A flight-inspection service needs a multirotor drone that checks the radio navigation aids of small airports. It flies along the approach, measures the localizer, glide path, VOR and marker beacons, records the result with its position, and sends it to the ground. A crewed aircraft costs too much for a monthly check and closes the runway for longer.

Two people bring the drone in a van, set it up beside the runway and fly several short sorties. They repair it in their own small workshop, so worn or broken pieces must be replaceable one by one. It flies near runways and people, so if control is lost its motors must stop and it must still come down slowly. Damage to the drone itself is then acceptable.

The service owns chargers for six-cell packs, and other instruments that hang on two parallel round bars. The drone must offer the same bars.

| Need | Target or limit |
|---|---|
| Drones a year | 5 |
| Flight time in hover, with receiver | 18 minutes |
| Supply | 22.2 V pack, up to 1,600 W in hover |
| Mass ready to fly | at most 11 kg |
| Stowed size, loose antennas removed | at most 1,600 x 550 x 750 mm |
| Wind | keeps its track in gusts of 25 m/s |
| Air temperature | -10 to 40 °C, outdoors |
| Bands measured | 75, 108 to 118 and 329 to 335 MHz |
| Instrument bars | 10 mm diameter, 155 mm between centres |
| Speed at the ground after loss of control | at most 7 m/s |
| Cost of parts and workshop time | at most 12,000 euros each, receiver included |

---

**What the air and the ground ask for**

I plan for 9.5 kg, which weighs 93 N. Gusts set the thrust. With 0.15 m² of frontal area and a drag coefficient of 1, 25 m/s pushes with 0.5 x 1.2 x 25² x 0.15 = 56 N. Holding against that takes √(93² + 56²) = 109 N. I want about twice that, so that there is thrust left for steering: six rotors of 35 N give 210 N.

For the legs I take a heavy flat landing on one skid, at twice the weight (190 N), and the whole weight on one skid's end. A landing under the parachute may break them.

**Six rotors, four folding arms**

Four rotors with the same total disc area would need 21 inch propellers. Blade inertia grows with the fifth power of diameter, so each would have 2.8 times the inertia and answer a gust more slowly. Eight rotors add two sets of motor, controller and arm to the cost. Six 17 inch propellers on a 480 mm radius leave 48 mm between discs.

Open, the rotors span 1,263 mm across the short way, and the van allows 550. Arms that pull off would mean unplugging three leads each at every site. I fold four arms by 58° towards the two fixed ones instead. The folded motors then lie beside the fixed motors with 16 mm between their cans, and the skids set the width.

The fixed arms lie above the legs, in split clamps at 52 and 94 mm from the centre. A folding arm swings on an 8 mm stainless post in polymer bushes. When open, it rests in an acetal saddle about 60 mm outside the post. Full thrust loads the saddle with 35 x 421 / 59.5 = 248 N. A 5 mm pin locks the arm open, and in a second hole keeps it folded.

**Glass laminate, and what it costs in stiffness**

Hub plates, arms, leg tubes and box walls are G10 glass and epoxy. Carbon laminate is over three times as stiff but costs several times as much, and the cost limit also has to cover the receiver. Glass also doesn't screen the antennas.

The arms have strength to spare. A 25 x 23 mm tube has a section modulus of 435 mm³, and 35 N at 382 mm from the outer clamp gives 31 MPa, against roughly 250 MPa for the laminate. Stiffness is the weak point. At 20 GPa a fixed arm's tip rises about 6 mm at full thrust. With roughly 0.4 kg at the tip the arm swings at about 19 Hz, which may disturb the flight controller. No aircraft flies until this has been tested. If it fails, the same plates and tubes can be cut from carbon.

**Thrust, torque and current**

In hover each rotor lifts 15.5 N. Momentum theory with a figure of merit of 0.65 gives 158 W at the shaft, or 0.37 N m at 4,100 rpm. The motor is rated for 0.6 N m. At 35 N it needs about 0.83 N m, against a peak of 0.9. At 340 rpm/V that peak takes 32 A, within the controller's 40 A. The 8 % of spare torque rests on an assumed figure of merit, so a thrust stand has to confirm it. The propeller sits directly on the motor, so there is no reducer.

Six motors at peak draw 192 A. The battery plugs carry 150 A continuously and 200 A for short peaks, so full thrust must stay short. The pack holds 22.2 x 27 = 600 Wh. Using 80 % of it at 1,600 W lasts 0.3 hours.

**Hanging the receiver on the given bars**

The two 10 mm tubes run in rubber grommets under the hub. Eight equal aluminium hangers serve them: four hang from the hub and four stand on the battery tray. The receiver hangs under the tray on a printed frame. The tray is notched, because the legs lean in to 102 mm from the centre at its height and the tray reaches 105.

One horizontal dipole serves all bands. Each side measures 621 mm along the rod from centre to tip, close to a quarter wave at 115 MHz, with its third resonance near the glide path band. It is short for 75 MHz, but marker beacons are strong overhead. The rods plug in and come off for transport. A milled aluminium box screens the radio boards.

**Coming down slowly**

A 4 m² canopy with a drag coefficient of 1 falls at √(2 x 93 / (1.2 x 4)) = 6.2 m/s. Gas throws it out. A spring under the piston would take room from the canopy, while a 16 g carbon dioxide cartridge needs only a puncture. At -10 °C it still holds about 2.6 MPa, and 0.1 MPa on the 97 mm bore already pushes with 740 N.

A 145 N spring drives the striker. Its latch is a 5 mm half shaft, so the friction acts at a radius of only 2.5 mm. Turning it takes 0.11 N m greased and 0.33 N m dry, and the servo gives 0.35 lasting and 1 peak. The trigger cuts the motors half a second before it fires.

**Five a year: no moulds**

Flat laminate pieces are routed from sheet, and tubes are sawn, then slotted or drilled where they need it. Arm clamps, pivot sockets and motor mounts are milled aluminium. Awkward light pieces are printed in nylon powder, which needs no tooling. Motors, controllers, propellers, battery, navigation units and canopy are bought.

**Leads through the arms**

Each arm tube carries two power leads and a signal lead. Their plugs are slim enough to be threaded through. The leads end at a controller under the motor, so the phase leads stay short. In the hub the power leads plug into one distribution board. The compass stands on a mast about 165 mm above the upper plate, away from the heavy currents.

**Building and servicing it**

The lower plate takes leg brackets, hangers, posts, power module and distribution board. Then the arms go in and are plugged in, and the upper plate closes the hub. Legs, avionics box and parachute launcher follow. The tray with the receiver is hung by pushing the bars through its grommets. The battery slides in from the front, and the propellers go on last. To replace an arm, the launcher with its deck has to come off first, and then the upper plate.

**Check against the brief**

- Volume of 5: met, with no moulds.
- Flight time: 18 minutes by calculation; to be tested.
- Supply: 22.2 V met. Still-air hover works out near 1,200 W (6 x 158 W, with 80 % efficiency from battery to shaft), within 1,600 W; to be tested.
- Mass: 9.5 kg estimated, within 11 kg; to be weighed.
- Stowed size: met, 1,392 x 458 x 648 mm against 1,600 x 550 x 750, with the rods off and the blades turned along the arms. They turn freely, so they need tying, with straps that aren't in the model yet: a blade across a folded arm would reach past the skids.
- Gusts of 25 m/s: thrust suffices, but the soft arms leave this to be tested.
- Temperature: to be tested, above all the battery and the launcher when cold. Rain is provided for only in part: the radios have a cover, but the distribution board lies open between the hub plates and needs a coating.
- Bands: to be tested; 75 MHz is the weakest.
- Bars: met, 10 mm at 155 mm.
- Motor stop: the cut-off opens all six throttle signals, whatever the flight controller does; to be tested, also that the stop button brings out the canopy.
- Speed at the ground: 6.2 m/s calculated; to be tested by drops, which must also find the lowest height that suffices.
- Repair: most pieces come off one by one, but glued masts and rod terminals only with their holders; the service must be asked.
- Cost: not costed. Glass laminate, bought drives, two fixed arms and repeated pieces serve it.

Other weak spots: a dry latch leaves the servo almost no lasting margin, so it must be greased. The main supply has no fuse; the battery's own protection has to guard it. If that trips, all motors stop, so its trip current must be set above the full-thrust current and below what the plugs and leads bear.

design.py (build123d, millimetres) builds the pieces and their assembly, and ends with product, the parts list, where each made piece names the folder of its shop programs. Its other words: bodies: what moves as one, the first standing still; joins: how the copies of a body hold; joints: a tree, each at 0 in the pose drawn; stops: copies that meet at the end of a range; loops: pins that close a linkage; springs: their two ends; cables: drawn only; order: each copy with the way it comes from, and how far; show: about six seconds of the product at work; along: threaded on before the wire is fixed; bends: pressed aside as the other moves; yearly: how many are made in a year; spec: the ratings, loads, sizes and flows of such a product; drives: what moves each axis; balances: it walks, flies, swims or balances. Part 1 of 4:

FILE: design.py
"""Hexacopter that flight-checks airport navigation aids. The nose is -y; the two fixed arms and the legs lie along x."""
import math

from build123d import *


# Holes and fits
M3_CLEAR, M4_CLEAR, M25_CLEAR, TAPPING_CLEAR, TAPPING_PILOT = 3.4, 4.5, 2.9, 3.2, 2.3
TAPPING_DEPTH, CLAMP_PLAY, GLUE_PLAY, PRINT_PLAY, SLIT, LEAD_IN = 10, 0.1, 0.4, 0.4, 1, 0.4
DOWEL_D, DOWEL_L, SHORT_DOWEL_L, DOWEL_SEAT, DOWEL_CLEAR = 2.5, 8, 5, 2.48, 2.6  # ISO 2338
KEY_SLOT, KEY_AT = 4, 1.6  # depth of the slot across an arm's end, and place of the dowel in it that sets the rotor upright

# Rotors, numbered anticlockwise from the orange mount
MOTOR_RADIUS, ARM_Z = 480, 420
ARMS = (1, 2, 3, 4, 5, 6)
ARM_ANGLE = {k: 60 * (k - 2) for k in ARMS}
SPIN = {k: -1 if k % 2 else 1 for k in ARMS}  # +1 is anticlockwise from above
BLADE_ANGLE = {1: 44, 2: 70, 3: 37, 4: -10, 5: -40, 6: -43}
FIXED, FOLDING = (2, 5), (1, 3, 4, 6)
FOLD_WAY = {1: 1, 3: -1, 4: 1, 6: -1}  # toward the nearest fixed arm
FOLD_ANGLE = 58
TUBE_D, TUBE_WALL = 25, 1

# Hub
PLATE_T, HUB_GAP = 2, 32
LOWER_Z, HUB_TOP = ARM_Z - HUB_GAP / 2 - PLATE_T, ARM_Z + HUB_GAP / 2 + PLATE_T
HUB_CORNERS, HUB_CORNER_R = [(108, 34), (95, 86), (44, 118)], 8
SIDE_WINDOW, SIDE_WINDOW_SIZE = (77, 48), (20, 18)
END_WINDOW_Y, END_WINDOW_SIZE, WINDOW_R = 78, (24, 24), 6
LOWER_OPENING, UPPER_OPENING, HUB_GROMMET_BORE = 26, 35, 30
CLAMP_AT, CLAMP_SCREW_Y, FIXED_ROOT = (52, 94), 17, 46
CLAMP_T, CLAMP_W, CLAMP_GAP = 8, 42, 0.6
POST_D, POST_THREAD = 6, 8
PIVOT_RADIUS, PIVOT_D, PIVOT_PLAY, PIVOT_THREAD = 59, 8, 0.05, 9
SPIGOT_D, SPIGOT_H, SPIGOT_PLAY, SPIGOT_CHAMFER = 6, 1.8, 0.04, 0.3
BUSH_D, BUSH_L, BUSH_FLANGE, BUSH_FLANGE_T, BUSH_GRIP = 10, 5.5, 15, 1, 0.04  # ISO 3547 flanged bush 8 x 10
SOCKET_H = HUB_GAP - 2 * BUSH_FLANGE_T - PIVOT_PLAY
SOCKET_W, SOCKET_FLAT, SOCKET_FROM, SOCKET_TO = 30, 14, 8, 35
SOCKET_SEAT, SOCKET_WIRE_WAY, EAR_GAP, EAR_CHAMFER = 10, 18, 20, 4
SOCKET_LUG, SOCKET_LUG_H, SOCKET_SCREW_Y, SOCKET_SCREWS = 23, 11, 19, (15, 28)
CLIP_RADIUS, CLIP_W, CLIP_WALL, CLIP_MOUTH, CLIP_BACK, CLIP_GRIP = 108.5, 12, 0.8, 22, 16.4, 0.04
CLIP_BLOCK, CLIP_BOLT, SADDLE_FROM, SADDLE_TO, SADDLE_JAW, SADDLE_FLARE = (18, 10), 5.5, 6.5, 13.5, 6, 1
LOCK_RADIUS, LOCK_D, LOCK_PLAY, LOCK_L, LOCK_LIFT, PARK_ALONG = 116, 5, 0.1, 41, 45, 64
STOP_ALONG, BUFFER_D, BUFFER_GRIP = 68, 10, 1  # from the pivot to where the folded tube meets a post in a rubber sleeve

# Motor mounts; x runs outward from the motor's axis, z from the arm's
COLLAR_FROM, COLLAR_TO, COLLAR_D, COLLAR_LUG, COLLAR_LUG_H = -70, -35, 29, 20, 9
COLLAR_SEAT, COLLAR_SLIT_TO, MOUNT_WIRE_WAY = -38, -42, 11
COLLAR_SCREWS, SPOT_R = [(x, y) for x in (-65, -46) for y in (-16.4, 16.4)], 3.2
COLLAR_WAIST, COLLAR_WAIST_L = 15.5, 10
FRAME_H, FRAME_CORNERS, FRAME_R = 14, [(COLLAR_TO, COLLAR_LUG), (-24, 26), (20, 26), (36, 12)], 5
FRAME_WINDOW = [(-31, 8), (-19, 23), (19, 23), (31, 0)]
FRAME_SCREWS = [(x, s * y) for x, y in ((-28, 17), (29, 13)) for s in (-1, 1)]
MOTOR_PLATE_T, PLATE_SETBACK, SHAFT_ROOM = 3, 0.5, 12
MOTOR_PCD = 25
LEAD_HOLE_X, LEAD_HOLE_D, TIE_X, TIE_W, TIE_T = -23, 12, 10, 3, 1
ESC_SIZE, ESC_X, XT60_SIZE, TIE_HEAD = (41, 26, 9), 4.5, (16, 24, 8), 4
SIGNAL_PLUG_SIZE, SIGNAL_PLUG_AT, SIGNAL_PLUG_SLOPE = (26, 4, 8), (9, 22, -18), 18
MOTOR_Z, ESC_Z = FRAME_H / 2 + MOTOR_PLATE_T, -FRAME_H / 2 - PLATE_T

# Motor; z from its foot
BASE_D, BASE_H, CAN_D, CAN_Z, CAN_H, BELL_TOP, BELL_HUB = 54, 8, 56, 8.5, 15, 36, 20
STATOR_D, STATOR_Z, STATOR_H, STATOR_BORE, TEETH, POLES, CAN_WALL = 50, 10, 12, 19, 18, 22, 1.6
SHAFT_D, SHAFT_TOP, BEARING_D, BEARING_W, BEARING_Z = 6, 39, 15, 5, (3, 21)  # 696 bearings
ADAPTER_D, ADAPTER_WAIST, ADAPTER_H, STUD_TOP, STUD_THREAD, ADAPTER_PCD = 21, 19.6, 7, 26, 8, 13
ADAPTER_SEAT, ADAPTER_BORE, ADAPTER_PILOT = 4, 5, 4
PROP_HUB_D, PROP_HUB_H, PROP_PITCH = 24, 12, 203  # 17 x 8 inch
BLADE = [(7, 11, 8, 0), (22, 19, 6, 0), (40, 29, 5, 0), (62, 35, 4.2, 0), (90, 34, 3.4, 0), (125, 28, 2.6, 0.5),
         (160, 21, 2, 2), (190, 14.5, 1.4, 4), (208, 9.5, 1, 6), (216, 4, 0.6, 8)]  # radius, chord, thickness, sweep
BLADE_STEEPEST = 33
SPINNER_FLANGE, SPINNER_D, SPINNER_H, SPINNER_THREAD, TOMMY_D, TOMMY_Z = 18, 14, 20, 8.5, 2.5, 14.5
SPINNER_PROFILE, SPINNER_R = [(SPINNER_FLANGE / 2, 0), (SPINNER_FLANGE / 2, 1.5), (SPINNER_D / 2, 3.5), (SPINNER_D / 2, 9), (4.4, 19), (2, SPINNER_H)], 21
PROP_Z = MOTOR_Z + BELL_TOP + ADAPTER_H

# Legs; s runs up the strut from the skid's axis
TRACK, SKID_Z, LEG_LEAN, SKID_D, SKID_L = 182, 13, 13, 16, 446
CAP_D, CAP_L, CAP_END = 26, 25, 6
TEE_D, TEE_FROM, TEE_SEAT, TEE_TOP, EYE_D, EYE_W = 30, 10, 14, 34, 21, 16
CUP_PLAY, EYE_PLAY = 0.2, 0.02  # the eye closes on the skid before the cup closes on the strut
TEE_LUG, TEE_LUG_W, TEE_LUG_TOP, TEE_SCREW_Y, TEE_SCREW_S, TEE_GROOVE = 23, 10, 22, 19.2, 16, (27, 2, 0.6)
SLEEVE_S, SLEEVE_D, SLEEVE_L, SLEEVE_BORE_L, SLEEVE_CHAMFER, CROSS_BOLT = 332, 30, 34, 28, 3, 14
FORK_BOLTS, FORK_W, FORK_T, FORK_HOLE = (42, 53), 14, 18, 4.2  # from the sleeve's mouth
BRACKET_X, BRACKET_SIZE, BRACKET_SCREW, WEB_T, WEB_SHOULDER, WEB_R = 94, (28, 26, 6), (10, 9), 8, 13, 6
WEB_HOLE, WEB_HOLE_D = (9.5, 10), 4

# Rails, hangers and battery tray
RAIL_X, RAIL_D, RAIL_L, RAIL_Y = 77.5, 10, 300, 8  # 10 mm payload rails at 155 mm centres
HANGER_DROP, HANGER_W, HANGER_T, HANGER_BAR, HANGER_SCREW, HANGER_EYE, GROMMET_SEAT = 49, 30, 6, 6, 6.5, 22, 14
HANGER_SHOULDER, HANGER_WAIST, HANGER_SLOT, HANGER_WINDOW, HANGER_WINDOW_Z = 14, 28, (9, 13), (13, 10), 29
HANGER_Y, TRAY_HANGER_Y = 79, 32
GROMMET_L, GROMMET_GRIP = 12, 0.1
RAIL_CLAMP_D, RAIL_CLAMP_L, RAIL_CLAMP_LUG, RAIL_CLAMP_SCREW, RAIL_CLAMP_SLIT = 15, 34, (7, 12, 14), 10.5, 1.6
RAIL_Z = LOWER_Z - HANGER_DROP
TRAY_TOP, TRAY_T, WING, WING_NOTCH = RAIL_Z - HANGER_DROP, 3, (105, 42), (93, 17)
BATTERY_SIZE, STRAP_W, STRAP_T = (91, 200, 64), 20, 1.2  # 6S 27 Ah

# Adapter frame and receiver
LID_TOP, LID_SIZE, CASE_Z, CASE_WALL, CASE_R, CASE_EDGE, LID_PLAY = 255, (120, 270, 44), 158, 2.5, 10, 4, 0.5
CASE_SIZE = (LID_SIZE[0] - 2 * (CASE_WALL + LID_PLAY), LID_SIZE[1] - 2 * (CASE_WALL + LID_PLAY), LID_TOP - CASE_WALL - CASE_Z)
CHEEK_X, CHEEK_T, CHEEK_L, CHEEK_H, CHEEK_R, UPRIGHT_Y, UPRIGHT_W, UPRIGHT_CAP = 100, 8, 124, 19, 8, 29, 18, (10, 24, 3)
BAR_Y, BAR_H, BAR_W, TENON_H, BAR_SCREW_X, LID_SCREW, CASE_STRAP_X = 49, 14, 12, 9, 50, (50.5, 95), 36
DATA_SOCKET, DATA_SOCKET_D, SMA_AT, SMA_D = (-70, 184), 12, (15, 188), 6.35  # (y, z) on the side, (x, z) on the nose
VENTS_Y, VENT_Z, VENT_D, EARTH_AT = (31, 39, 47, 63), 179, 2.5, (15, 167)
REAR_SMA_AT = (10, 196)
SWITCH_AT, GLAND_AT, GLAND_D = (15, -27), (8, -4), 10
SCREEN_SIZE, SCREEN_WALL, SCREEN_END, SCREEN_R, SCREEN_LID_T = (76, 200, 28), 2, 6, 3.5, 1.5
SCREEN_SCREW_X, SCREEN_FOOT_X, SCREEN_NOTCH, PAD_H, PAD_R = 29, 14, (12, 8), 7, 4.5
RADIO_BOARD, RADIO_BOARD_HOLE, BOARD_T, RADIO_SOCKET_Y, RADIO_LINK_Y, RADIO_DATA_X = (68, 86), (30, 39), 1.6, 37, 33, -14
CHAMBER_Y = (SCREEN_SIZE[1] - SCREEN_END) / 4
SCREEN_Z = CASE_Z + CASE_WALL
BLOCK_Y, BLOCK_SIZE, BLOCK_WALL, BLOCK_SCREW, BLOCK_ROOM = -116, (40, 30, 30), 3, (13, 9.5), 16
ROD_D, ROD_Z, ROD_ROOT, ROD_KNEE, ROD_BEND, ROD_BEND_R, ROD_L = 5, 142, 12, 60, 57, 20, 552
TERMINAL_AF, TERMINAL_FROM, TERMINAL_TO, TERMINAL_BORE, SPILL_D, SPILL_L, SPILL_HOLE = 12, 9.5, 28, 5.1, 3, 3, 1.2
ROD_SCREW_X, DIMPLE_D, DIMPLE_DEPTH = 16.5, 3.1, 0.8

# Avionics box, masts and hub electronics
BOX_SIZE, DECK_LIP, DECK_POST, TAB_L, TAB_H, TAB_PLAY = (134, 114, 46), 2.5, (59, 36), 12, 1.8, 0.2
SIDE_TAB, END_TAB, WALL_PORT, WALL_PORT_Z, REAR_PORT, REAR_PORT_Z, ROUTER_R = 22, 48, (14, 6), 6, (96, 22), 18, 1
DECK_TOP = HUB_TOP + BOX_SIZE[2] + PLATE_T
DAMPER, DAMPER_H, DAMPER_NECK, DAMPER_PLATE = (32, 24), 9, 6, (78, 62)
AUTOPILOT_SIZE, CUT_OFF_SIZE, CUT_OFF_Z, DECK_PORT, PORT_D = (50, 82, 16), (10, 44, 18), 14, (22, -14), 8
PDB_SIZE, PDB_CHAMFER, PDB_HOLE, PDB_LIFT = 72, 12, 26, 10
PDB_PAD_RADIUS, PDB_PAD_Y, MAIN_PAD_X, SOLDER_PLAY, PLUG_GRIP = 29, 4, 6.5, 0.1, 0.05
ARM_PIN_D, ARM_PIN_L, ARM_SOCKET_D, MAIN_PIN_D, MAIN_PIN_L, MAIN_SOCKET_D, SOCKET_RIM = 3.5, 5, 4.5, 7, 12, 8.5, 0.6  # bullet contacts
ARM_PLUG_D, ARM_PLUG_H, ARM_PLUG_REACH, SOCKET_SLIT = 5, 4, 7, 0.6
POWER_MODULE, MAIN_PLUG_D, MAIN_PLUG_L, MAIN_PLUG_SEAT = (70, 90, 13), 10.4, 33, 12
MAIN_PLUGS = [(9, 128, 342), (9, 128, 372)]  # the mouths of the red and the black AS150 socket, behind the battery
TELEMETRY_X, COMMAND_X, RADIO_Y, RADIO_PORT, COVER_PAD = -29, 22, 75, (3, 80), 5
AERIAL_AT, AERIAL_D, AERIAL_L, WHIP_AT, WHIP_L = (-14, 116, 429), 8, 108, (45, 165), 165
OUTRIGGER_W, OUTRIGGER_T, OUTRIGGER_SCREWS, SMA_ROOM = 14, 10, [(-2, 109), (14, 109)], 10
COVER_W, COVER_L, COVER_H, COVER_WALL, COVER_SCREWS = 132, 36, (36, 28), 2, [(x, z) for x in (-58, 58) for z in (8, 24)]
CRANK_X, CRANK_ROOT, CRANK_LEAN, CRANK_D, CRANK_L, CRANK_GRIP = -40, (10, 32), 48, 8, 94, 16  # root: behind the box, over the hub
HELIX_Y, HELIX_Z, HELIX_D, HELIX_H, HELIX_SCREW, HELIX_SEAT, HELIX_SEAM, HELIX_PLUG_WAY = 150, 558, 26, 61, 9, 4, 20, 10
HELIX_LEAD, COMPASS_LEAD, HELIX_TIE, COMPASS_TIE = 1.8, 2.5, 74, 132  # the ties' places along the masts
MAST_X, MAST_LEAN, MAST_D, MAST_ROOT, MAST_L, MAST_GRIP, FOOT_SCREW = 102.5, 7, 6, 10, 152, 14, 22
COMPASS_D, COMPASS_H, COMPASS_SEAT = 68, 13, 6
CAMERA_AT, CAMERA_D, CAMERA_SCREWS = (19, -107, 15), 20, [(3, -111), (3, -101)]
VIDEO_AT, VIDEO_SIZE, VIDEO_STALK = (80, -56), (16, 28, 12), 44

# Parachute launcher; z from the deck
CANISTER_D, CANISTER_WALL, CANISTER_H, CANISTER_SCREW_Z, BUTTON_D, BUTTON_BARB, BUTTON_Z, BRIDLE_SLOT = 100, 1.5, 156, 14, 8, 9, 15, (6, 34)
CANISTER_BORE = CANISTER_D - 2 * CANISTER_WALL
RELIEF_D, SEAL_BORE, RING_LEAD_IN, RIM_CHAMFER = 97.8, (40, 118), 1.5, 0.4  # the rings pass holes and slot untouched, and enter the bore at 15 degrees
BUTTON_WAY, BUTTON_SEAT, BUTTON_WALL = 12, 44, 2  # the button lies within the base's round, so that the canister slides over it
KEEPER_ANGLE, KEEPER_Z, KEEPER_H, KEEPER_ARC, BRIDLE_D = 125, 65, 22, 13, 2.5
BRIDLE_LEG, BIGHT_RADII = 500, (24, 40)  # four equal legs of aramid cord hang the aircraft level; their spare length lies on the piston
LANYARD_COIL, LANYARD_PITCH, LANYARD_TURNS = 21, 4, 5  # a metre of cord between canopy and lid
CAN_LID_D, CAN_LID_H, CAN_LID_T, CAN_LID_LIP = 104, 28, 2, (106, 2)
CAN_LID_BORE, LID_RING, LID_RING_Z, LID_GROOVE = 100.4, (100, 1.5), -10, (102.4, 2.2)  # greased O-ring, squeezed 20 %
LAUNCHER_D, LAUNCHER_H, LAUNCHER_FLOOR, LAUNCHER_WALL, LAUNCHER_TAPER = 97.3, 41, 3, 2.5, (0.7, 4)
LAUNCHER_BOLT, LAUNCHER_BOLT_ANGLES, TRIGGER_AT, TRIGGER_SIZE = 41, (90, 210, 330), (25, 11), (28, 22, 18)
BULKHEAD_D, BULKHEAD_T, BULKHEAD_STEP, BULKHEAD_BOSS, BULKHEAD_TOP = 96.4, 6, (28, 49), 18, 66
GUIDE_D, GUIDE_FLATS, GUIDE_BORE, GUIDE_Z, GUIDE_MOUTH, GAS_FLOOR, GAS_PORT_Z, GAS_PORT_D = 34, 22, 17.2, 26, 1, 49, 52, 3
STRIKER_TAIL, STRIKER_HEAD, STRIKER_HEAD_H, STRIKER_STEM, STRIKER_TIP, STRIKER_R, COCKED_Z = 10, 17, 3.5, 4, 50, 0.5, 30
STRIKER_TRAVEL, COCKING_TRAVEL, COCKING_THREAD, COCKING_WAY = 10, 1, 8, 14  # an M4 stud and nut draw the tail down through floor and deck
NEEDLE = [(0.4, 0), (3, -2.4), (1.8, -3.2), (1.8, -5.4), (STRIKER_STEM - CLAMP_PLAY, -6.5)]  # (diameter, from the tip); the gas leaves round its neck
SPRING_D, SPRING_WIRE, SPRING_FREE, SPRING_COILS, SPRING_SEAT = 15, 2, 39.5, 7, 16  # 145 N cocked and 55 N fired: 1 J
SPRING_FITTED = COCKED_Z - STRIKER_HEAD_H - LAUNCHER_FLOOR
SEAR_D, SEAR_PLAY, SEAR_Y, SEAR_SCALLOP, SEAR_TURN, SEAR_FLOAT, SEAR_RELIEF = 5, 0.05, 7.8, 17.6, 90, 0.2, (4.4, 1)
SEAR_Z = COCKED_Z + (SEAR_D - SEAR_PLAY) / 2
HORN_D, HORN_T, HORN_X, DOG_RADIUS, DOG_SLOT, FLANGE_T = 16, 4, -14, 5.5, 4.6, 2.5
SERVO_X, SERVO_SIZE, SERVO_EARS, SERVO_EAR, SERVO_EAR_X, SERVO_OFFSET = -18.5, (27, 23, 12), 28, (1.5, 4.6), -24.5, 5.5
SAFETY_D, SAFETY_Y, SAFETY_PLAY, SAFETY_GAP, SAFETY_PULL, SAFETY_END = 4, -6, 0.2, 0.3, 66, -14
SAFETY_Z = COCKED_Z + SAFETY_GAP + SAFETY_D / 2
NECK_D, NECK_PITCH, NECK_L, CARTRIDGE_D, CARTRIDGE_L = 9.525, 25.4 / 24, 10, 22, 88.5  # 16 g CO2, 3/8-24 UNF
PISTON_D, PISTON_T, HAT_D, HAT_BORE, HAT_H, HAT_TOP, TETHER_COLLAR, TETHER_NECK = 96.2, 8, 28, 24, 100, 3, (36, 3), 4
GAS_RING, RING_ROOT, RING_GROOVE = (92, 2.5), 92.6, 3.3  # greased O-rings of piston and bulkhead, squeezed 12 %
LID_THROW, PISTON_THROW = 160, 120

BOTTOM, TOP = (Align.CENTER, Align.CENTER, Align.MIN), (Align.CENTER, Align.CENTER, Align.MAX)
FLIP = Rot(180, 0, 0)
X, Y, Z = Vector(1, 0, 0), Vector(0, 1, 0), Vector(0, 0, 1)


def polar(radius, degrees):
    return radius * math.cos(math.radians(degrees)), radius * math.sin(math.radians(degrees))


def tangent_point(point, radius, way):
    """Where a line from the point touches the circle about the origin; way +1 is anticlockwise of the point."""
    return polar(radius, math.degrees(math.atan2(point[1], point[0]) + way * math.acos(radius / math.hypot(*point))))


def corners(x, y):
    return [(x, y), (-x, y), (-x, -y), (x, -y)]


def facing(point, way):
    """The place at a point whose z runs that way."""
    return Plane(point, z_dir=way).location


def both_sides(points):
    """The outline that is symmetric about x, from the points on its +y side."""
    return [(x, -y) for x, y in points] + [(x, y) for x, y in reversed(points) if y]


def on_arm(k, along, aside):
    """A point of the hub's plan, along folding arm k and to the side away from its fold."""
    return tuple((Rot(0, 0, ARM_ANGLE[k]) * Pos(along, -FOLD_WAY[k] * aside)).position)[:2]


def on_folded_arm(k, along, aside):
    """A point of the hub's plan, along folded arm k from its pivot and to the side that it folds to."""
    return tuple((Pos(*on_arm(k, PIVOT_RADIUS, 0)) * Rot(0, 0, ARM_ANGLE[k] + FOLD_WAY[k] * FOLD_ANGLE) * Pos(along, FOLD_WAY[k] * aside)).position)[:2]


PIVOTS = [on_arm(k, PIVOT_RADIUS, 0) for k in FOLDING]
STOPS = [on_folded_arm(k, STOP_ALONG, (TUBE_D + BUFFER_D) / 2) for k in FOLDING]
PARKS = [on_folded_arm(k, PARK_ALONG, -(TUBE_D + LOCK_D) / 2 - LOCK_PLAY) for k in FOLDING]  # the lock pins go here behind the folded arms
CLAMP_DOWELS = [(s * x, 0) for s in (1, -1) for x in CLAMP_AT]
CLAMP_BOLTS = [(s * x, y) for s in (1, -1) for x in CLAMP_AT for y in (-CLAMP_SCREW_Y, CLAMP_SCREW_Y)]
CLIP_BOLTS = [on_arm(k, CLIP_RADIUS + s * CLIP_BOLT, CLIP_BACK + CLIP_BLOCK[1] / 2) for k in FOLDING for s in (-1, 1)]
LOCKS = [on_arm(k, LOCK_RADIUS, -(TUBE_D + LOCK_D) / 2 - LOCK_PLAY) for k in FOLDING]
LOWER_KEY_HOLES, UPPER_KEY_HOLES = ([on_arm(k, PIVOT_RADIUS + x, SOCKET_SCREW_Y) for k in FOLDING if FOLD_WAY[k] == way for x in SOCKET_SCREWS] for way in (1, -1))
BRACKET_SCREWS = [(s * BRACKET_X + x, y) for s in (1, -1) for x, y in corners(*BRACKET_SCREW)]
HANGER_SCREWS = [(x + s * HANGER_SCREW, y) for x, y in corners(RAIL_X, HANGER_Y) for s in (-1, 1)]
TRAY_SCREWS = [(x + s * HANGER_SCREW, y) for x, y in corners(RAIL_X, TRAY_HANGER_Y) for s in (-1, 1)]
FOOT_SCREWS = [(MAST_X, -FOOT_SCREW), (MAST_X, FOOT_SCREW)]
MOTOR_SCREWS = [polar(MOTOR_PCD / 2, a) for a in (45, 135, 225, 315)]
ADAPTER_SCREWS = [polar(ADAPTER_PCD / 2, a) for a in (0, 90, 180, 270)]
LAUNCHER_BOLTS = [polar(LAUNCHER_BOLT, a) for a in LAUNCHER_BOLT_ANGLES]
CANISTER_SCREW_ANGLES = (45, 135, 225, 315)
SERVO_Y = SEAR_Y - SERVO_OFFSET
SERVO_SCREWS = [(SERVO_Y + s * SERVO_EARS / 2, SEAR_Z) for s in (-1, 1)]  # (y, z)
FRAME_BOLTS = corners(CHEEK_X, BAR_Y)
SCREEN_WALLS = (-2 * CHAMBER_Y, 0, 2 * CHAMBER_Y)
SCREEN_LID_SCREWS = [(s * SCREEN_SCREW_X, y) for y in SCREEN_WALLS for s in (-1, 1)]
SCREEN_FEET = corners(SCREEN_FOOT_X, 2 * CHAMBER_Y)
BOARD_PADS = [(x, s * CHAMBER_Y + y) for s in (-1, 1) for x, y in corners(*RADIO_BOARD_HOLE)]
BLOCK_SCREWS = [(x, BLOCK_Y + y) for x, y in corners(*BLOCK_SCREW)]
WEB_BOLTS = [(TRACK - BRACKET_X - polar(SLEEVE_S + s, LEG_LEAN)[1], SKID_Z - LOWER_Z + polar(SLEEVE_S + s, LEG_LEAN)[0]) for s in FORK_BOLTS]
CRANK = Pos(CRANK_X, *CRANK_ROOT) * Rot(-CRANK_LEAN, 0, 0)  # the cranked mast's root in the radio cover
MAST = Pos(0, 0, MAST_ROOT) * Rot(-MAST_LEAN, 0, 0)  # the straight mast's root in its foot
COVER_PLACE = Pos(0, BOX_SIZE[1] / 2, HUB_TOP)
HELIX_PLACE = Pos(CRANK_X, HELIX_Y, HELIX_Z)


# Sketches that several pieces share

def hub_outline():
    half = HUB_CORNERS + [(-x, y) for x, y in reversed(HUB_CORNERS)]
    with BuildSketch() as plan:
        Polygon(*half, *[(-x, -y) for x, y in half], align=None)
        fillet(plan.vertices(), HUB_CORNER_R)
        with Locations(*corners(*SIDE_WINDOW)):
            RectangleRounded(*SIDE_WINDOW_SIZE, WINDOW_R, mode=Mode.SUBTRACT)
        with Locations((0, -END_WINDOW_Y)):
            RectangleRounded(*END_WINDOW_SIZE, WINDOW_R, mode=Mode.SUBTRACT)
        with Locations(*CLAMP_BOLTS, *CLIP_BOLTS, *STOPS):
            Circle(M3_CLEAR / 2, mode=Mode.SUBTRACT)
        with Locations(*PIVOTS):
            Circle(SPIGOT_D / 2, mode=Mode.SUBTRACT)
        with Locations(*LOCKS, *PARKS):
            Circle((LOCK_D + LOCK_PLAY) / 2, mode=Mode.SUBTRACT)
    return plan.sketch


def tab_slots():
    """The slots that take the tabs of the four box walls."""
    with BuildSketch() as plan:
        with Locations(*corners((BOX_SIZE[0] - PLATE_T) / 2, SIDE_TAB)):
            SlotOverall(TAB_L + 4 * ROUTER_R, PLATE_T + TAB_PLAY, rotation=90)
        with Locations(*corners(END_TAB, (BOX_SIZE[1] - PLATE_T) / 2)):
            SlotOverall(TAB_L + 4 * ROUTER_R, PLATE_T + TAB_PLAY)
    return plan.sketch


def wall_outline(length, tab):
    with BuildSketch() as plan:
        Rectangle(length, BOX_SIZE[2], align=(Align.CENTER, Align.MIN))
        with Locations((-tab, BOX_SIZE[2] / 2), (tab, BOX_SIZE[2] / 2)):
            Rectangle(TAB_L, BOX_SIZE[2] + 2 * TAB_H)
        fillet([v for v in plan.vertices() if abs(v.X) < length / 2 - 1 and -1 < v.Y < BOX_SIZE[2] + 1], ROUTER_R)
    return plan.sketch


def frame_outline(setback=0.0):
    """The plan of a motor mount's frame and of its two plates."""
    with BuildSketch() as plan:
        Polygon(*both_sides([(COLLAR_TO + setback, COLLAR_LUG), *FRAME_CORNERS[1:]]), align=None)
        fillet([v for v in plan.vertices() if v.X > COLLAR_TO + 1], FRAME_R)
    return plan.sketch


def band(points, thickness, radius):
    """A strap or tie drawn tight round the points."""
    with BuildSketch() as inner:
        Polygon(*points, align=None)
        if radius:
            fillet(inner.vertices(), radius)
    with BuildSketch() as loop:
        add(inner.sketch)
        offset(amount=thickness)
        add(inner.sketch, mode=Mode.SUBTRACT)
    return loop.sketch


def tube(diameter, wall, length):
    """A plain tube, along z."""
    with BuildPart() as part:
        with BuildSketch():
            Circle(diameter / 2)
            Circle(diameter / 2 - wall, mode=Mode.SUBTRACT)
        extrude(amount=length)
    return part.part


def post(length):
    """An aluminium spacer, tapped M3 at both ends, or right through if it is short."""
    with BuildPart() as part:
        Cylinder(POST_D / 2, length, align=BOTTOM)
        chamfer(part.edges().filter_by(GeomType.CIRCLE), LEAD_IN)
        with Locations(Pos(0, 0, length), FLIP):
            Cylinder(1.5, POST_THREAD, align=TOP, mode=Mode.SUBTRACT)
    return part.part


def module(size, radius=2):
    """A bought electronic unit in its case or shrink sleeve, standing on z = 0."""
    with BuildPart() as part:
        Box(*size, align=BOTTOM)
        fillet(part.edges().filter_by(Axis.Z), radius)
    return part.part


# Hub

def make_lower_plate():
    with BuildPart() as part:
        extrude(hub_outline(), PLATE_T)
        with Locations((0, 0, PLATE_T)):
            Hole(LOWER_OPENING / 2)
            with Locations(*BRACKET_SCREWS, *HANGER_SCREWS, *LOWER_KEY_HOLES, *corners(PDB_HOLE, PDB_HOLE), *OUTRIGGER_SCREWS):
                Hole(M3_CLEAR / 2)
            with Locations(*CLAMP_DOWELS):
                Hole(DOWEL_CLEAR / 2)
        with BuildSketch(), Locations((0, END_WINDOW_Y)):
            RectangleRounded(*END_WINDOW_SIZE, WINDOW_R)
        extrude(amount=PLATE_T, mode=Mode.SUBTRACT)
    return part.part


def make_upper_plate():
    with BuildPart() as part:
        extrude(hub_outline(), PLATE_T)
        extrude(tab_slots(), PLATE_T, mode=Mode.SUBTRACT)
        with Locations((0, 0, PLATE_T)):
            Hole(UPPER_OPENING / 2)
            with Locations(*corners(*DECK_POST), *FOOT_SCREWS, *CAMERA_SCREWS, *UPPER_KEY_HOLES):
                Hole(M3_CLEAR / 2)
            with Locations(*corners(*DAMPER)):
                Hole(DAMPER_NECK / 2)
            with Locations(RADIO_PORT):
                Hole(PORT_D / 2)
    return part.part


def make_hub_grommet():
    """Keeps the cables off the plate's edge; z = 0 lies on the upper plate."""
    with BuildPart() as part:
        add(stepped((UPPER_OPENING + 4, 0, 1.5), (UPPER_OPENING, -PLATE_T, 0), (UPPER_OPENING + 3, -PLATE_T - 1.5, -PLATE_T)))
        Hole(HUB_GROMMET_BORE / 2)
    return part.part


def make_fold_buffer():
    return tube(BUFFER_D, (BUFFER_D - POST_D + BUFFER_GRIP) / 2, HUB_GAP - 2)


def make_hub_post():
    return post(HUB_GAP)


def make_pivot_post():
    """The axle of a folding arm. Its spigots stand in the hub plates, so that its screws carry no shear."""
    with BuildPart() as part:
        Cylinder((PIVOT_D - PIVOT_PLAY) / 2, HUB_GAP, align=BOTTOM)
        with Locations((0, 0, -SPIGOT_H)):
            Cylinder((SPIGOT_D - SPIGOT_PLAY) / 2, HUB_GAP + 2 * SPIGOT_H, align=BOTTOM)
        chamfer(part.edges().filter_by(GeomType.CIRCLE).filter_by(lambda e: e.radius > SPIGOT_D / 2 or not 0 <= round(e.arc_center.Z, 1) <= HUB_GAP), SPIGOT_CHAMFER)
        with Locations(Pos(0, 0, HUB_GAP + SPIGOT_H), Pos(0, 0, -SPIGOT_H) * FLIP):
            Cylinder(2, PIVOT_THREAD, align=TOP, mode=Mode.SUBTRACT)
    return part.part


def make_pivot_bush():
    """z = 0 is the seat of its flange."""
    with BuildPart() as part:
        add(stepped((BUSH_FLANGE, 0, BUSH_FLANGE_T), (BUSH_D + BUSH_GRIP, BUSH_FLANGE_T - BUSH_L, 0)))
        Hole(PIVOT_D / 2)
    return part.part


def make_deck_post():
    return post(BOX_SIZE[2])


def make_board_post():
    return post(PDB_LIFT)


def make_arm_clamp():
    """The upper half; the tube's axis is x."""
    with BuildPart() as part:
        with BuildSketch(Plane.YZ):
            with Locations((0, CLAMP_GAP / 2)):
                Rectangle(CLAMP_W, (HUB_GAP - CLAMP_GAP) / 2, align=(Align.CENTER, Align.MIN))
            Circle(TUBE_D / 2, mode=Mode.SUBTRACT)
        extrude(amount=CLAMP_T / 2, both=True)
        with Locations((0, -CLAMP_SCREW_Y, HUB_GAP / 2), (0, CLAMP_SCREW_Y, HUB_GAP / 2)):
            Hole(M3_CLEAR / 2)
        Hole(DOWEL_SEAT / 2)
    return part.part


def make_pivot_socket():
    """The root of a folding arm: a slit collar with two bushed ears that swing on a pivot post. The origin is on the pivot."""
    side, flat, top = SOCKET_W / 2, SOCKET_FLAT / 2, SOCKET_H / 2
    shoulder = top - (side - flat)
    with BuildPart() as part:
        with BuildSketch(Plane.YZ.offset(SOCKET_FROM)):
            Polygon(*both_sides([(-side, shoulder), (-flat, top), (flat, top), (SOCKET_LUG, SOCKET_LUG_H / 2)]), align=None)
        extrude(amount=SOCKET_TO - SOCKET_FROM)
        with BuildSketch(Plane.XY.offset(-top)):
            Polygon(*both_sides([(-flat, flat - EAR_CHAMFER), (EAR_CHAMFER - flat, flat), (SOCKET_FROM, flat)]), align=None)
        extrude(amount=SOCKET_H)
        Box(2 * SOCKET_FROM, SOCKET_W, EAR_GAP, mode=Mode.SUBTRACT)
        with Locations(facing((SOCKET_TO, 0, 0), X)):
            CounterSinkHole((TUBE_D + CLAMP_PLAY) / 2, (TUBE_D + CLAMP_PLAY) / 2 + LEAD_IN, SOCKET_TO - SOCKET_SEAT, 90)
            Cylinder(SOCKET_WIRE_WAY / 2, SOCKET_TO - SOCKET_FROM, align=TOP, mode=Mode.SUBTRACT)
        with Locations((SOCKET_FROM, 0, 0)):
            Box(SOCKET_TO, SOCKET_LUG, SLIT, align=(Align.MIN, Align.MIN, Align.CENTER), mode=Mode.SUBTRACT)
        Cylinder(BUSH_D / 2, SOCKET_H, mode=Mode.SUBTRACT)
        with Locations(facing((SOCKET_SEAT + KEY_AT, -side, 0), -Y)):
            Hole(DOWEL_SEAT / 2, SHORT_DOWEL_L)
        with BuildSketch(Plane.XY.offset(SOCKET_LUG_H / 2)), Locations(*[(x, SOCKET_SCREW_Y + SPOT_R) for x in SOCKET_SCREWS]):
            SlotCenterToCenter(2 * SPOT_R, 2 * SPOT_R, rotation=90)
        extrude(amount=top, mode=Mode.SUBTRACT)
        with Locations(*[(x, SOCKET_SCREW_Y, 0) for x in SOCKET_SCREWS]):
            Cylinder(M3_CLEAR / 2, top, align=BOTTOM, mode=Mode.SUBTRACT)
            Cylinder(1.5, top, align=TOP, mode=Mode.SUBTRACT)
    return part.part


def make_arm_clip():
    """A spring steel tool clip round the tube; it opens toward -y, and its jaws press."""
    bore, back = TUBE_D / 2 - CLIP_GRIP, CLIP_BACK - CLIP_WALL
    heel, lip = polar(bore, 35), polar(bore, 180 - math.degrees(math.asin(CLIP_MOUTH / 2 / bore)))
    outer = lambda p: tuple(v * (bore + CLIP_WALL) / bore for v in p)
    with BuildPart() as part:
        with BuildSketch(Plane.YZ):
            with BuildLine():
                Polyline(heel, (back, 5), (back, 0), (CLIP_BACK, 0), (CLIP_BACK, 5.5), outer(heel))
                RadiusArc(outer(heel), outer(lip), -bore - CLIP_WALL)
                Polyline(outer(lip), (outer(lip)[0] - 2.5, outer(lip)[1] + 1.2), (lip[0] - 3.2, lip[1] + 1.2), lip)
                RadiusArc(lip, heel, bore)
            make_face()
            mirror(about=Plane.XZ)
        extrude(amount=CLIP_W / 2, both=True)
        with Locations(facing((0, back, 0), -Y)):
            Hole(TAPPING_CLEAR / 2, 2)
    return part.part


def make_clip_block():
    """Stands between the hub plates and carries the clip. Its saddle stops the open arm and takes the thrust's moment without play."""
    middle, back, radius = CLIP_BACK + CLIP_BLOCK[1] / 2, CLIP_BACK + CLIP_BLOCK[1], TUBE_D / 2
    with BuildPart() as part:
        with BuildSketch() as plan:
            Polygon((-CLIP_BLOCK[0] / 2, CLIP_BACK), (SADDLE_FROM, CLIP_BACK), (SADDLE_FROM, -SADDLE_JAW), (SADDLE_TO, -SADDLE_JAW), (SADDLE_TO, middle),
                    (CLIP_BLOCK[0] / 2, back), (-CLIP_BLOCK[0] / 2, back), align=None)
            fillet([v for v in plan.vertices() if v.X < 0 or v.Y > CLIP_BACK], 2)
        extrude(amount=HUB_GAP / 2, both=True)
        with BuildSketch(Plane.YZ):
            Circle(radius)
            Polygon(*both_sides([(-SADDLE_JAW, radius + SADDLE_FLARE), (-SADDLE_JAW / 2, radius), (0, radius)]), align=None)
        extrude(amount=SADDLE_TO, mode=Mode.SUBTRACT)
        with Locations((-CLIP_BOLT, middle), (CLIP_BOLT, middle)):
            Hole(M3_CLEAR / 2)
        with Locations(facing((0, CLIP_BACK, 0), -Y)):
            Hole(TAPPING_PILOT / 2)
    return part.part


def make_lock_pin():
    """Stands behind the open arm and takes the motor's torque and the wind; in its second hole it keeps the arm folded."""
    with BuildPart() as part:
        add(stepped((8, 0, 1.5), (LOCK_D, -LOCK_L, 4), (8, 4, 6)))  # a sprung ball under the lower plate keeps it in
        chamfer(part.edges().sort_by(Axis.Z)[0], 1)
    return part.part


def make_distribution_board():
    with BuildPart() as part:
        with BuildSketch() as plan:
            Rectangle(PDB_SIZE, PDB_SIZE)
            chamfer(plan.vertices(), PDB_CHAMFER)
            with Locations(*corners(PDB_HOLE, PDB_HOLE)):
                Circle(1.6, mode=Mode.SUBTRACT)
            with Locations((-MAIN_PAD_X, 0), (MAIN_PAD_X, 0)):
                Circle((MAIN_SOCKET_D + SOLDER_PLAY) / 2, mode=Mode.SUBTRACT)
            with PolarLocations(PDB_PAD_RADIUS, len(ARMS)), Locations((0, -PDB_PAD_Y), (0, PDB_PAD_Y)):
                Circle((ARM_SOCKET_D + SOLDER_PLAY) / 2, mode=Mode.SUBTRACT)
        extrude(amount=BOARD_T)
    return part.part


def board_socket(outside, pin, length):
    """A bullet socket with four sprung jaws; it is reflowed into the distribution board, whose top is z = 0."""
    with BuildPart() as part:
        add(stepped((outside + 1, 0, SOCKET_RIM), (outside, -length, 0)))
        Hole((pin - PLUG_GRIP) / 2)
        with Locations((0, 0, -BOARD_T - 1)), PolarLocations(0, 2, angular_range=180):
            Box(2 * outside, SOCKET_SLIT, length, align=TOP, mode=Mode.SUBTRACT)
    return part.part


def make_arm_plug():
    """A flag plug that is slim enough to be threaded through the arm. Red and black are of opposite sex."""
    with BuildPart() as part:
        add(stepped((ARM_PLUG_D, 0, ARM_PLUG_H), (ARM_PIN_D, -ARM_PIN_L, 0)))
        Box(ARM_PLUG_REACH, ARM_PLUG_H, ARM_PLUG_H, align=(Align.MIN, Align.CENTER, Align.MIN))
    return part.part


def make_power_module():
    """Its two output pins stand up through the lower plate into the distribution board's sockets."""
    with BuildPart() as part:
        add(module(POWER_MODULE, 4))
        with Locations(*corners(PDB_HOLE, PDB_HOLE)):
            Hole(M3_CLEAR / 2)
        with Locations(*[(s * MAIN_PAD_X, 0, POWER_MODULE[2]) for s in (1, -1)]):
            Cylinder(MAIN_PIN_D / 2, MAIN_PIN_L, align=BOTTOM)
    return part.part


def make_battery_socket():
    """AS150, on the power module's lead; z = 0 is its mouth. Red and black are of opposite sex."""
    with BuildPart() as part:
        Cylinder(MAIN_PLUG_D / 2 + 1, MAIN_PLUG_L, align=BOTTOM)
        Cylinder((MAIN_PLUG_D - PLUG_GRIP) / 2, MAIN_PLUG_SEAT, align=BOTTOM, mode=Mode.SUBTRACT)
    return part.part


def make_outrigger():
    (x, y, z), (first, root) = AERIAL_AT, OUTRIGGER_SCREWS
    rise = z - LOWER_Z - PLATE_T
    with BuildPart() as part:
        with BuildSketch():
            for start, end in (((x, first[1]), root), (root, WHIP_AT)):
                SlotCenterPoint((Vector(start) + Vector(end)) / 2, end, OUTRIGGER_W)
        extrude(amount=OUTRIGGER_T)
        with BuildSketch(Plane.XZ.offset(-y)):
            with Locations((x, 0)):
                Rectangle(OUTRIGGER_W, rise + SMA_ROOM / 2 + 1.5, align=(Align.CENTER, Align.MIN))
        extrude(amount=OUTRIGGER_T)
        with Locations((*WHIP_AT, OUTRIGGER_T), facing((x, y - OUTRIGGER_T, rise), -Y)):
            CounterBoreHole(SMA_D / 2 + 0.1, SMA_ROOM / 2, OUTRIGGER_T - CASE_WALL, OUTRIGGER_T)
        with Locations(*OUTRIGGER_SCREWS):
            Hole(TAPPING_PILOT / 2)
    return part.part


def aerial(diameter, length):
    """A rubber antenna on an SMA plug, along z."""
    with BuildPart() as part:
        add(stepped((AERIAL_D + 1, 0, 20), (diameter, 20, length)))
        fillet(part.edges().sort_by(Axis.Z)[-1], 0.4 * diameter)
        Cylinder(SMA_D / 2, 5, align=BOTTOM, mode=Mode.SUBTRACT)
    return part.part


def make_safety_switch():
    with BuildPart() as part:
        Box(20, 12, 28, align=BOTTOM)
        fillet(part.edges().filter_by(Axis.Y), 3)
        with Locations(facing((0, -6, 21), -Y)):
            Cylinder(6, 3, align=BOTTOM)
    return part.part


# Arms and rotors

FIXED_ARM_L = MOTOR_RADIUS + COLLAR_SEAT - FIXED_ROOT
FOLDING_ARM_L = MOTOR_RADIUS + COLLAR_SEAT - PIVOT_RADIUS - SOCKET_SEAT


def arm_tube(length, keyed_ends):
    """Slots across its ends take the dowels of motor mount and pivot socket."""
    with BuildPart() as part:
        add(tube(TUBE_D, TUBE_WALL, length))
        with Locations(*[(0, 0, z) for z in keyed_ends]):
            Box(DOWEL_CLEAR, 2 * TUBE_D, 2 * KEY_SLOT, mode=Mode.SUBTRACT)
    return part.part


ROOT_HOLE = CLAMP_AT[0] - FIXED_ROOT


def make_fixed_arm():
    """The inner clamp's dowel stands in the hole at its root, and sets its reach and roll."""
    with BuildPart() as part:
        add(arm_tube(FIXED_ARM_L, [FIXED_ARM_L]))
        with Locations(facing((TUBE_D / 2, 0, ROOT_HOLE), X)):
            Hole(DOWEL_CLEAR / 2, 3 * TUBE_WALL)
    return part.part


def make_folding_arm():
    return arm_tube(FOLDING_ARM_L, [0, FOLDING_ARM_L])


def make_motor_mount():
    """A slit collar for the arm and an open frame between the two plates."""
    lug = (COLLAR_LUG, COLLAR_LUG_H / 2)
    touch = tangent_point(lug, COLLAR_D / 2, 1)
    with BuildPart() as part:
        with BuildSketch(Plane.YZ.offset(COLLAR_FROM)):
            Circle(COLLAR_D / 2)
            Polygon(*both_sides([(-lug[0], lug[1]), (-touch[0], touch[1]), touch, lug]), align=None)
        extrude(amount=COLLAR_TO - COLLAR_FROM)
        extrude(frame_outline(), FRAME_H / 2, both=True)
        with BuildSketch() as window:
            Polygon(*both_sides(FRAME_WINDOW), align=None)
            fillet(window.vertices(), FRAME_R)
        extrude(amount=FRAME_H, both=True, mode=Mode.SUBTRACT)
        with Locations(*FRAME_SCREWS):
            Cylinder(1.5, FRAME_H, mode=Mode.SUBTRACT)
        with Locations(facing((COLLAR_FROM, 0, 0), -X)):
            CounterSinkHole((TUBE_D + CLAMP_PLAY) / 2, (TUBE_D + CLAMP_PLAY) / 2 + LEAD_IN, COLLAR_SEAT - COLLAR_FROM, 90)
            Cylinder(MOUNT_WIRE_WAY / 2, -COLLAR_FROM, align=TOP, mode=Mode.SUBTRACT)
        waist_x = (COLLAR_SCREWS[0][0] + COLLAR_SCREWS[-1][0]) / 2
        with BuildSketch(), Locations((waist_x, COLLAR_WAIST + 5), (waist_x, -COLLAR_WAIST - 5)):
            RectangleRounded(COLLAR_WAIST_L, 10, SPOT_R)
        extrude(amount=COLLAR_D, both=True, mode=Mode.SUBTRACT)
        with BuildSketch(Plane.XY.offset(COLLAR_LUG_H / 2)), Locations(*[(x, y + math.copysign(SPOT_R, y)) for x, y in COLLAR_SCREWS]):
            SlotCenterToCenter(2 * SPOT_R, 2 * SPOT_R, rotation=90)
        extrude(amount=COLLAR_D, mode=Mode.SUBTRACT)
        with Locations(*COLLAR_SCREWS):
            Cylinder(M3_CLEAR / 2, COLLAR_D, align=BOTTOM, mode=Mode.SUBTRACT)
            Cylinder(1.5, COLLAR_D, align=TOP, mode=Mode.SUBTRACT)
        with Locations((COLLAR_SLIT_TO, 0, 0)):
            Box(-COLLAR_FROM, 3 * COLLAR_LUG, SLIT, align=(Align.MAX, Align.CENTER, Align.CENTER), mode=Mode.SUBTRACT)
        with Locations(facing((COLLAR_SEAT - KEY_AT, -COLLAR_LUG, 0), -Y)):
            Hole(DOWEL_SEAT / 2, DOWEL_L + 2)
    return part.part


def make_motor_plate():
    with BuildPart() as part:
        extrude(frame_outline(PLATE_SETBACK), MOTOR_PLATE_T)
        Hole(SHAFT_ROOM / 2)
        with Locations(*FRAME_SCREWS, *MOTOR_SCREWS):
            Hole(M3_CLEAR / 2)
    return part.part


def make_controller_plate():
    with BuildPart() as part:
        extrude(frame_outline(PLATE_SETBACK), PLATE_T)
        with Locations(*FRAME_SCREWS):
            Hole(M3_CLEAR / 2)
        with Locations((LEAD_HOLE_X, 0)):
            Hole(LEAD_HOLE_D / 2)
        with BuildSketch(), Locations(*[(TIE_X, s * (ESC_SIZE[1] + TIE_T) / 2) for s in (-1, 1)]):
            SlotOverall(TIE_W + 4, 2.4)
        extrude(amount=PLATE_T, mode=Mode.SUBTRACT)
    return part.part


def make_motor_base():
    tube_top = BEARING_Z[1] + BEARING_W
    with BuildPart() as part:
        with BuildSketch(Plane.XZ):
            Polygon((BEARING_D / 2, 0), (20, 0), (BASE_D / 2, 3), (BASE_D / 2, BASE_H), (STATOR_BORE / 2 + 1, BASE_H), (STATOR_BORE / 2 + 1, STATOR_Z),
                    (STATOR_BORE / 2, STATOR_Z), (STATOR_BORE / 2, tube_top), (BEARING_D / 2, tube_top), (BEARING_D / 2, BEARING_Z[1]), (6.5, BEARING_Z[1]),
                    (6.5, BEARING_Z[0] + BEARING_W), (BEARING_D / 2, BEARING_Z[0] + BEARING_W), align=None)
        revolve(axis=Axis.Z)
        with Locations(*MOTOR_SCREWS):
            Cylinder(1.5, BASE_H - 1, align=BOTTOM, mode=Mode.SUBTRACT)
        with PolarLocations(20, 4):
            Cylinder(4, 3 * BASE_H, mode=Mode.SUBTRACT)  # cooling air
    return part.part


def make_motor_stator():
    with BuildPart() as part:
        with BuildSketch(Plane.XY.offset(STATOR_Z)):
            Circle(STATOR_D / 2)
            Circle(STATOR_D / 2 - 1.2, mode=Mode.SUBTRACT)
            with PolarLocations(STATOR_D / 2, TEETH, 180 / TEETH):
                Rectangle(4, 1.6, mode=Mode.SUBTRACT)
            with PolarLocations(18, TEETH):
                Rectangle(12, 2.4)
            Circle(14)
            Circle(STATOR_BORE / 2, mode=Mode.SUBTRACT)
        extrude(amount=STATOR_H)
        with BuildSketch(Plane.XY.offset(STATOR_Z - 1.5)), PolarLocations(19, TEETH):
            Trapezoid(6.6, 8.4, 81, rotation=90)  # coils
        extrude(amount=STATOR_H + 3)
    return part.part


def make_motor_bearing():
    with BuildPart() as part:
        Cylinder(BEARING_D / 2, BEARING_W, align=BOTTOM)
        Hole(SHAFT_D / 2 + 0.02)
        with BuildSketch(Plane.XY, Plane.XY.offset(BEARING_W - 0.4)):
            Circle(6.4)
            Circle(4.5, mode=Mode.SUBTRACT)  # shields
        extrude(amount=0.4, mode=Mode.SUBTRACT)
    return part.part


def make_motor_can():
    with BuildPart() as part:
        with BuildSketch(Plane.XY.offset(CAN_Z)):
            Circle(CAN_D / 2)
            Circle(CAN_D / 2 - CAN_WALL, mode=Mode.SUBTRACT)
        extrude(amount=CAN_H)
        with BuildSketch(Plane.XY.offset(STATOR_Z)), PolarLocations(STATOR_D / 2 + 1.4, POLES):
            Rectangle(2, 6)  # magnets
        extrude(amount=STATOR_H)
    return part.part

def make_motor_bell():
    rim, race = CAN_Z + CAN_H, BEARING_Z[1] + BEARING_W
    with BuildPart() as part:
        with BuildSketch(Plane.XZ):
            with BuildLine():
                Polyline((CAN_D / 2, rim + 1.5), (CAN_D / 2, rim), (CAN_D / 2 - 2.5, rim), (BELL_HUB / 2, race + 3), (4.4, race + 3), (4.4, race), (SHAFT_D / 2, race),
                         (SHAFT_D / 2, BELL_TOP), (BELL_HUB / 2, BELL_TOP))
                SagittaArc((BELL_HUB / 2, BELL_TOP), (CAN_D / 2, rim + 1.5), -1.2)
            make_face()
        revolve(axis=Axis.Z)
        with BuildSketch() as windows:
            with PolarLocations(18.2, 6):
                Trapezoid(19, 12, 63, rotation=90)
            fillet(windows.vertices(), 2)
        extrude(amount=BELL_TOP, mode=Mode.SUBTRACT)
        with Locations(*[(x, y, BELL_TOP) for x, y in ADAPTER_SCREWS]):
            Cylinder(1.25, 6, align=TOP, mode=Mode.SUBTRACT)
    return part.part


def make_motor_shaft():
    with BuildPart() as part:
        with Locations((0, 0, 0.5)):
            Cylinder(SHAFT_D / 2, SHAFT_TOP - 0.5, align=BOTTOM)
        chamfer(part.edges().filter_by(GeomType.CIRCLE), LEAD_IN)
        with Locations((0, 0, BEARING_Z[0] - 0.1)):
            Cylinder(4.4, 0.8, align=TOP)  # circlip
    return part.part


def make_prop_adapter():
    """Centred on the motor's shaft; the M6 stud takes the propeller's 6 mm bore."""
    with BuildPart() as part:
        with BuildSketch(Plane.XZ):
            Polygon((0, 0), (ADAPTER_D / 2, 0), (ADAPTER_D / 2, 1), (ADAPTER_WAIST / 2, ADAPTER_H / 2), (ADAPTER_D / 2, ADAPTER_H - 1), (ADAPTER_D / 2, ADAPTER_H), (3, ADAPTER_H),
                    (3, STUD_TOP - 0.7), (2.3, STUD_TOP), (0, STUD_TOP), align=None)
        revolve(axis=Axis.Z)
        with Locations(FLIP):
            CounterSinkHole(SHAFT_D / 2 + 0.01, SHAFT_D / 2 + LEAD_IN, ADAPTER_PILOT, 90)
        with Locations(*[(x, y, ADAPTER_H) for x, y in ADAPTER_SCREWS]):
            CounterBoreHole(M25_CLEAR / 2, ADAPTER_BORE / 2, ADAPTER_H - ADAPTER_SEAT, ADAPTER_H)
    return part.part


def make_left_hand_adapter():
    """Its stud has a left-hand thread, so that a clockwise propeller's drag tightens the spinner."""
    return make_prop_adapter()


def blade_section(radius, chord, thickness, sweep, hand):
    """A cambered section across x; hand +1 leads toward +y."""
    angle = min(math.degrees(math.atan(PROP_PITCH / (math.tau * radius))), BLADE_STEEPEST)
    camber = min(0.04 * chord, radius / 40)
    stations = ((0, 0.12), (0.25, 0.55), (0.5, 0.9), (0.72, 1), (0.92, 0.65))
    upper = [(u, 4 * camber * u * (1 - u) + f * thickness / 2) for u, f in stations]
    lower = [(u, 4 * camber * u * (1 - u) - f * thickness / 2) for u, f in stations]
    cos, sin = polar(1, angle)
    points = [(radius, hand * ((u - 0.55) * chord * cos - h * sin - sweep), PROP_HUB_H / 2 + (u - 0.55) * chord * sin + (h - camber / 2) * cos)
              for u, h in upper + [(1, 0)] + lower[::-1]]
    return Face(Wire([Edge.make_spline(points, parameters=list(range(len(points)))), Edge.make_line(points[-1], points[0])]))


def propeller(hand):
    sections = [blade_section(*row, hand) for row in BLADE]
    with BuildPart() as blade:
        loft(sections)
    with BuildPart() as part:
        Cylinder(PROP_HUB_D / 2, PROP_HUB_H, align=BOTTOM, rotation=(0, 0, 90))
        with PolarLocations(0, 2):
            add(blade.part)
        Hole(3.05)
    return part.part


def make_clockwise_propeller():
    return propeller(-1)


def make_anticlockwise_propeller():
    return propeller(1)


def make_spinner():
    """The propeller's nut, tightened with a tommy bar."""
    with BuildPart() as part:
        with BuildSketch(Plane.XZ):
            with BuildLine():
                Polyline((0, SPINNER_H), (0, 0), *SPINNER_PROFILE[:-2])
                RadiusArc(SPINNER_PROFILE[-3], SPINNER_PROFILE[-2], -SPINNER_R)
                Polyline(*SPINNER_PROFILE[-2:], (0, SPINNER_H))
            make_face()
        revolve(axis=Axis.Z)
        Cylinder(3, SPINNER_THREAD, align=BOTTOM, mode=Mode.SUBTRACT)
        with Locations((0, 0, TOMMY_Z)):
            Cylinder(TOMMY_D / 2, SPINNER_D, rotation=(0, 90, 0), mode=Mode.SUBTRACT)
    return part.part


def make_left_hand_spinner():
    return make_spinner()


def make_lead_bush():
    """Lines the cable way of a motor mount; z = 0 lies on the window's end. It is split, to go round the threaded leads."""
    with BuildPart() as part:
        add(stepped((MOUNT_WIRE_WAY + 2, 0, 1), (MOUNT_WIRE_WAY + 0.2, COLLAR_SEAT - FRAME_WINDOW[0][0], 0)))
        Hole(MOUNT_WIRE_WAY / 2 - 0.8)
    return part.part


def make_plug_tie():
    """Round the speed controller and its plug, through the slots of their plate."""
    esc, plug = ESC_Z - ESC_SIZE[2], ESC_Z - ESC_SIZE[2] - XT60_SIZE[2]
    points = [(XT60_SIZE[1] / 2, plug), (ESC_SIZE[1] / 2, esc), (ESC_SIZE[1] / 2, -FRAME_H / 2)]
    with BuildPart() as part:
        extrude(Plane.YZ.offset(TIE_X) * band(points + [(-y, z) for y, z in reversed(points)], TIE_T, 0), TIE_W / 2, both=True)
    return part.part


def make_mount_tie():
    """Slants from behind the motor to under the speed controller."""
    rise, edge = math.sqrt(2), FRAME_CORNERS[1][1]
    points = [(ESC_SIZE[1] / 2, (ESC_Z - ESC_SIZE[2]) * rise - 1), (edge, ESC_Z * rise - 1), (edge, 4), (edge - 3, MOTOR_Z * rise + 1)]
    plane = Plane((-23, 0, 0), x_dir=Y, z_dir=(1, 0, 1))
    with BuildPart() as part:
        extrude(plane * band(points + [(-y, z) for y, z in reversed(points)], TIE_T, 0), 1, both=True)
        with Locations(plane.location * Pos(edge + TIE_T / 2, 4)):
            Box(TIE_HEAD, TIE_HEAD, TIE_HEAD, align=(Align.MIN, Align.CENTER, Align.CENTER))
    return part.part


# Legs

STRUT_L = SLEEVE_S + SLEEVE_BORE_L - TEE_SEAT


def make_leg_bracket():
    """A flange under the hub, and a pierced web that the leg's fork is bolted to."""
    half, flange = BRACKET_SIZE[0] / 2, BRACKET_SIZE[2]
    low_x, low_z = WEB_BOLTS[0]
    flanks = [tangent_point((s * half - low_x, -WEB_SHOULDER - low_z), WEB_R, -s) for s in (-1, 1)]
    with BuildPart() as part:
        Box(*BRACKET_SIZE, align=TOP)
        with BuildSketch(Plane.XZ):
            Polygon((half, -flange), (-half, -flange), (-half, -WEB_SHOULDER), *[(low_x + x, low_z + z) for x, z in flanks], (half, -WEB_SHOULDER), align=None)
            with Locations(WEB_BOLTS[0]):
                Circle(WEB_R)
            with Locations(*WEB_BOLTS):
                Circle(FORK_HOLE / 2, mode=Mode.SUBTRACT)
            with Locations((-WEB_HOLE[0], -WEB_HOLE[1]), (WEB_HOLE[0], -WEB_HOLE[1])):
                Circle(WEB_HOLE_D / 2, mode=Mode.SUBTRACT)
        extrude(amount=WEB_T / 2, both=True)
        with Locations(*corners(*BRACKET_SCREW)):
            Cylinder(1.5, flange, align=TOP, mode=Mode.SUBTRACT)
    return part.part


def make_leg_socket():
    """A sleeve for the strut, with a fork on top; z = 0 is its mouth."""
    with BuildPart() as part:
        Cylinder(SLEEVE_D / 2, SLEEVE_L, align=BOTTOM)
        chamfer(part.edges().sort_by(Axis.Z)[-1], SLEEVE_CHAMFER)
        with BuildSketch(Plane.XZ):
            with Locations((0, SLEEVE_L)):
                Rectangle(FORK_W, FORK_BOLTS[1] - SLEEVE_L, align=(Align.CENTER, Align.MIN))
            with Locations((0, FORK_BOLTS[1])):
                Circle(FORK_W / 2)
            with Locations(*[(0, s) for s in FORK_BOLTS]):
                Circle(FORK_HOLE / 2, mode=Mode.SUBTRACT)
        extrude(amount=FORK_T / 2, both=True)
        with Locations((0, 0, SLEEVE_L)):
            Box(SLEEVE_D, WEB_T + CLAMP_PLAY, SLEEVE_L, align=BOTTOM, mode=Mode.SUBTRACT)
        with Locations(FLIP):
            CounterSinkHole((TUBE_D + CLAMP_PLAY) / 2, (TUBE_D + CLAMP_PLAY) / 2 + LEAD_IN, SLEEVE_BORE_L, 90)
        with Locations((0, 0, CROSS_BOLT)):
            Cylinder(M3_CLEAR / 2, SLEEVE_D, rotation=(90, 0, 0), mode=Mode.SUBTRACT)
    return part.part


STRUT_HOLE = SLEEVE_S + CROSS_BOLT - TEE_SEAT


def make_strut():
    with BuildPart() as part:
        add(tube(TUBE_D, TUBE_WALL, STRUT_L))
        with Locations((0, 0, STRUT_HOLE)):
            Cylinder(M3_CLEAR / 2, TUBE_D, rotation=(90, 0, 0), mode=Mode.SUBTRACT)
    return part.part


def make_tee():
    """One slit runs from the cup to the eye, so that two screws pinch both strut and skid."""
    groove_s, groove_w, groove_deep = TEE_GROOVE
    with BuildPart() as part:
        with BuildSketch(Plane.XY.offset(TEE_FROM)):
            Circle(TEE_D / 2)
        extrude(amount=TEE_TOP - TEE_FROM)
        with BuildSketch(Plane.XY.offset(TEE_FROM)) as plan:
            Circle(TEE_D / 2)
            Rectangle(TEE_LUG_W, 2 * TEE_LUG)
            fillet([v for v in plan.vertices() if TEE_LUG_W < abs(v.Y) < TEE_D / 2], SPOT_R)
        extrude(amount=TEE_LUG_TOP - TEE_FROM)
        with BuildSketch(Plane.XZ):
            Circle(EYE_D / 2)
            Rectangle(EYE_D, TEE_FROM, align=(Align.CENTER, Align.MIN))
        extrude(amount=EYE_W / 2, both=True)
        with BuildSketch(Plane.XY.offset(groove_s)):
            Circle(TEE_D)
            Circle(TEE_D / 2 - groove_deep, mode=Mode.SUBTRACT)
        extrude(amount=groove_w, mode=Mode.SUBTRACT)
        with Locations((0, 0, TEE_TOP)):
            CounterSinkHole((TUBE_D + CUP_PLAY) / 2, (TUBE_D + CUP_PLAY) / 2 + LEAD_IN, TEE_TOP - TEE_SEAT, 90)
        Cylinder((SKID_D + EYE_PLAY) / 2, 2 * TEE_LUG, rotation=(90, 0, 0), mode=Mode.SUBTRACT)
        Box(SLIT, 3 * TEE_LUG, TEE_TOP, align=BOTTOM, mode=Mode.SUBTRACT)
        with Locations(*[facing((0, s * TEE_SCREW_Y, TEE_SCREW_S), X) for s in (-1, 1)]):
            Cylinder(M3_CLEAR / 2, TEE_D, align=BOTTOM, mode=Mode.SUBTRACT)
            Cylinder(1.5, TEE_D, align=TOP, mode=Mode.SUBTRACT)
    return part.part


def make_skid():
    return tube(SKID_D, TUBE_WALL, SKID_L)
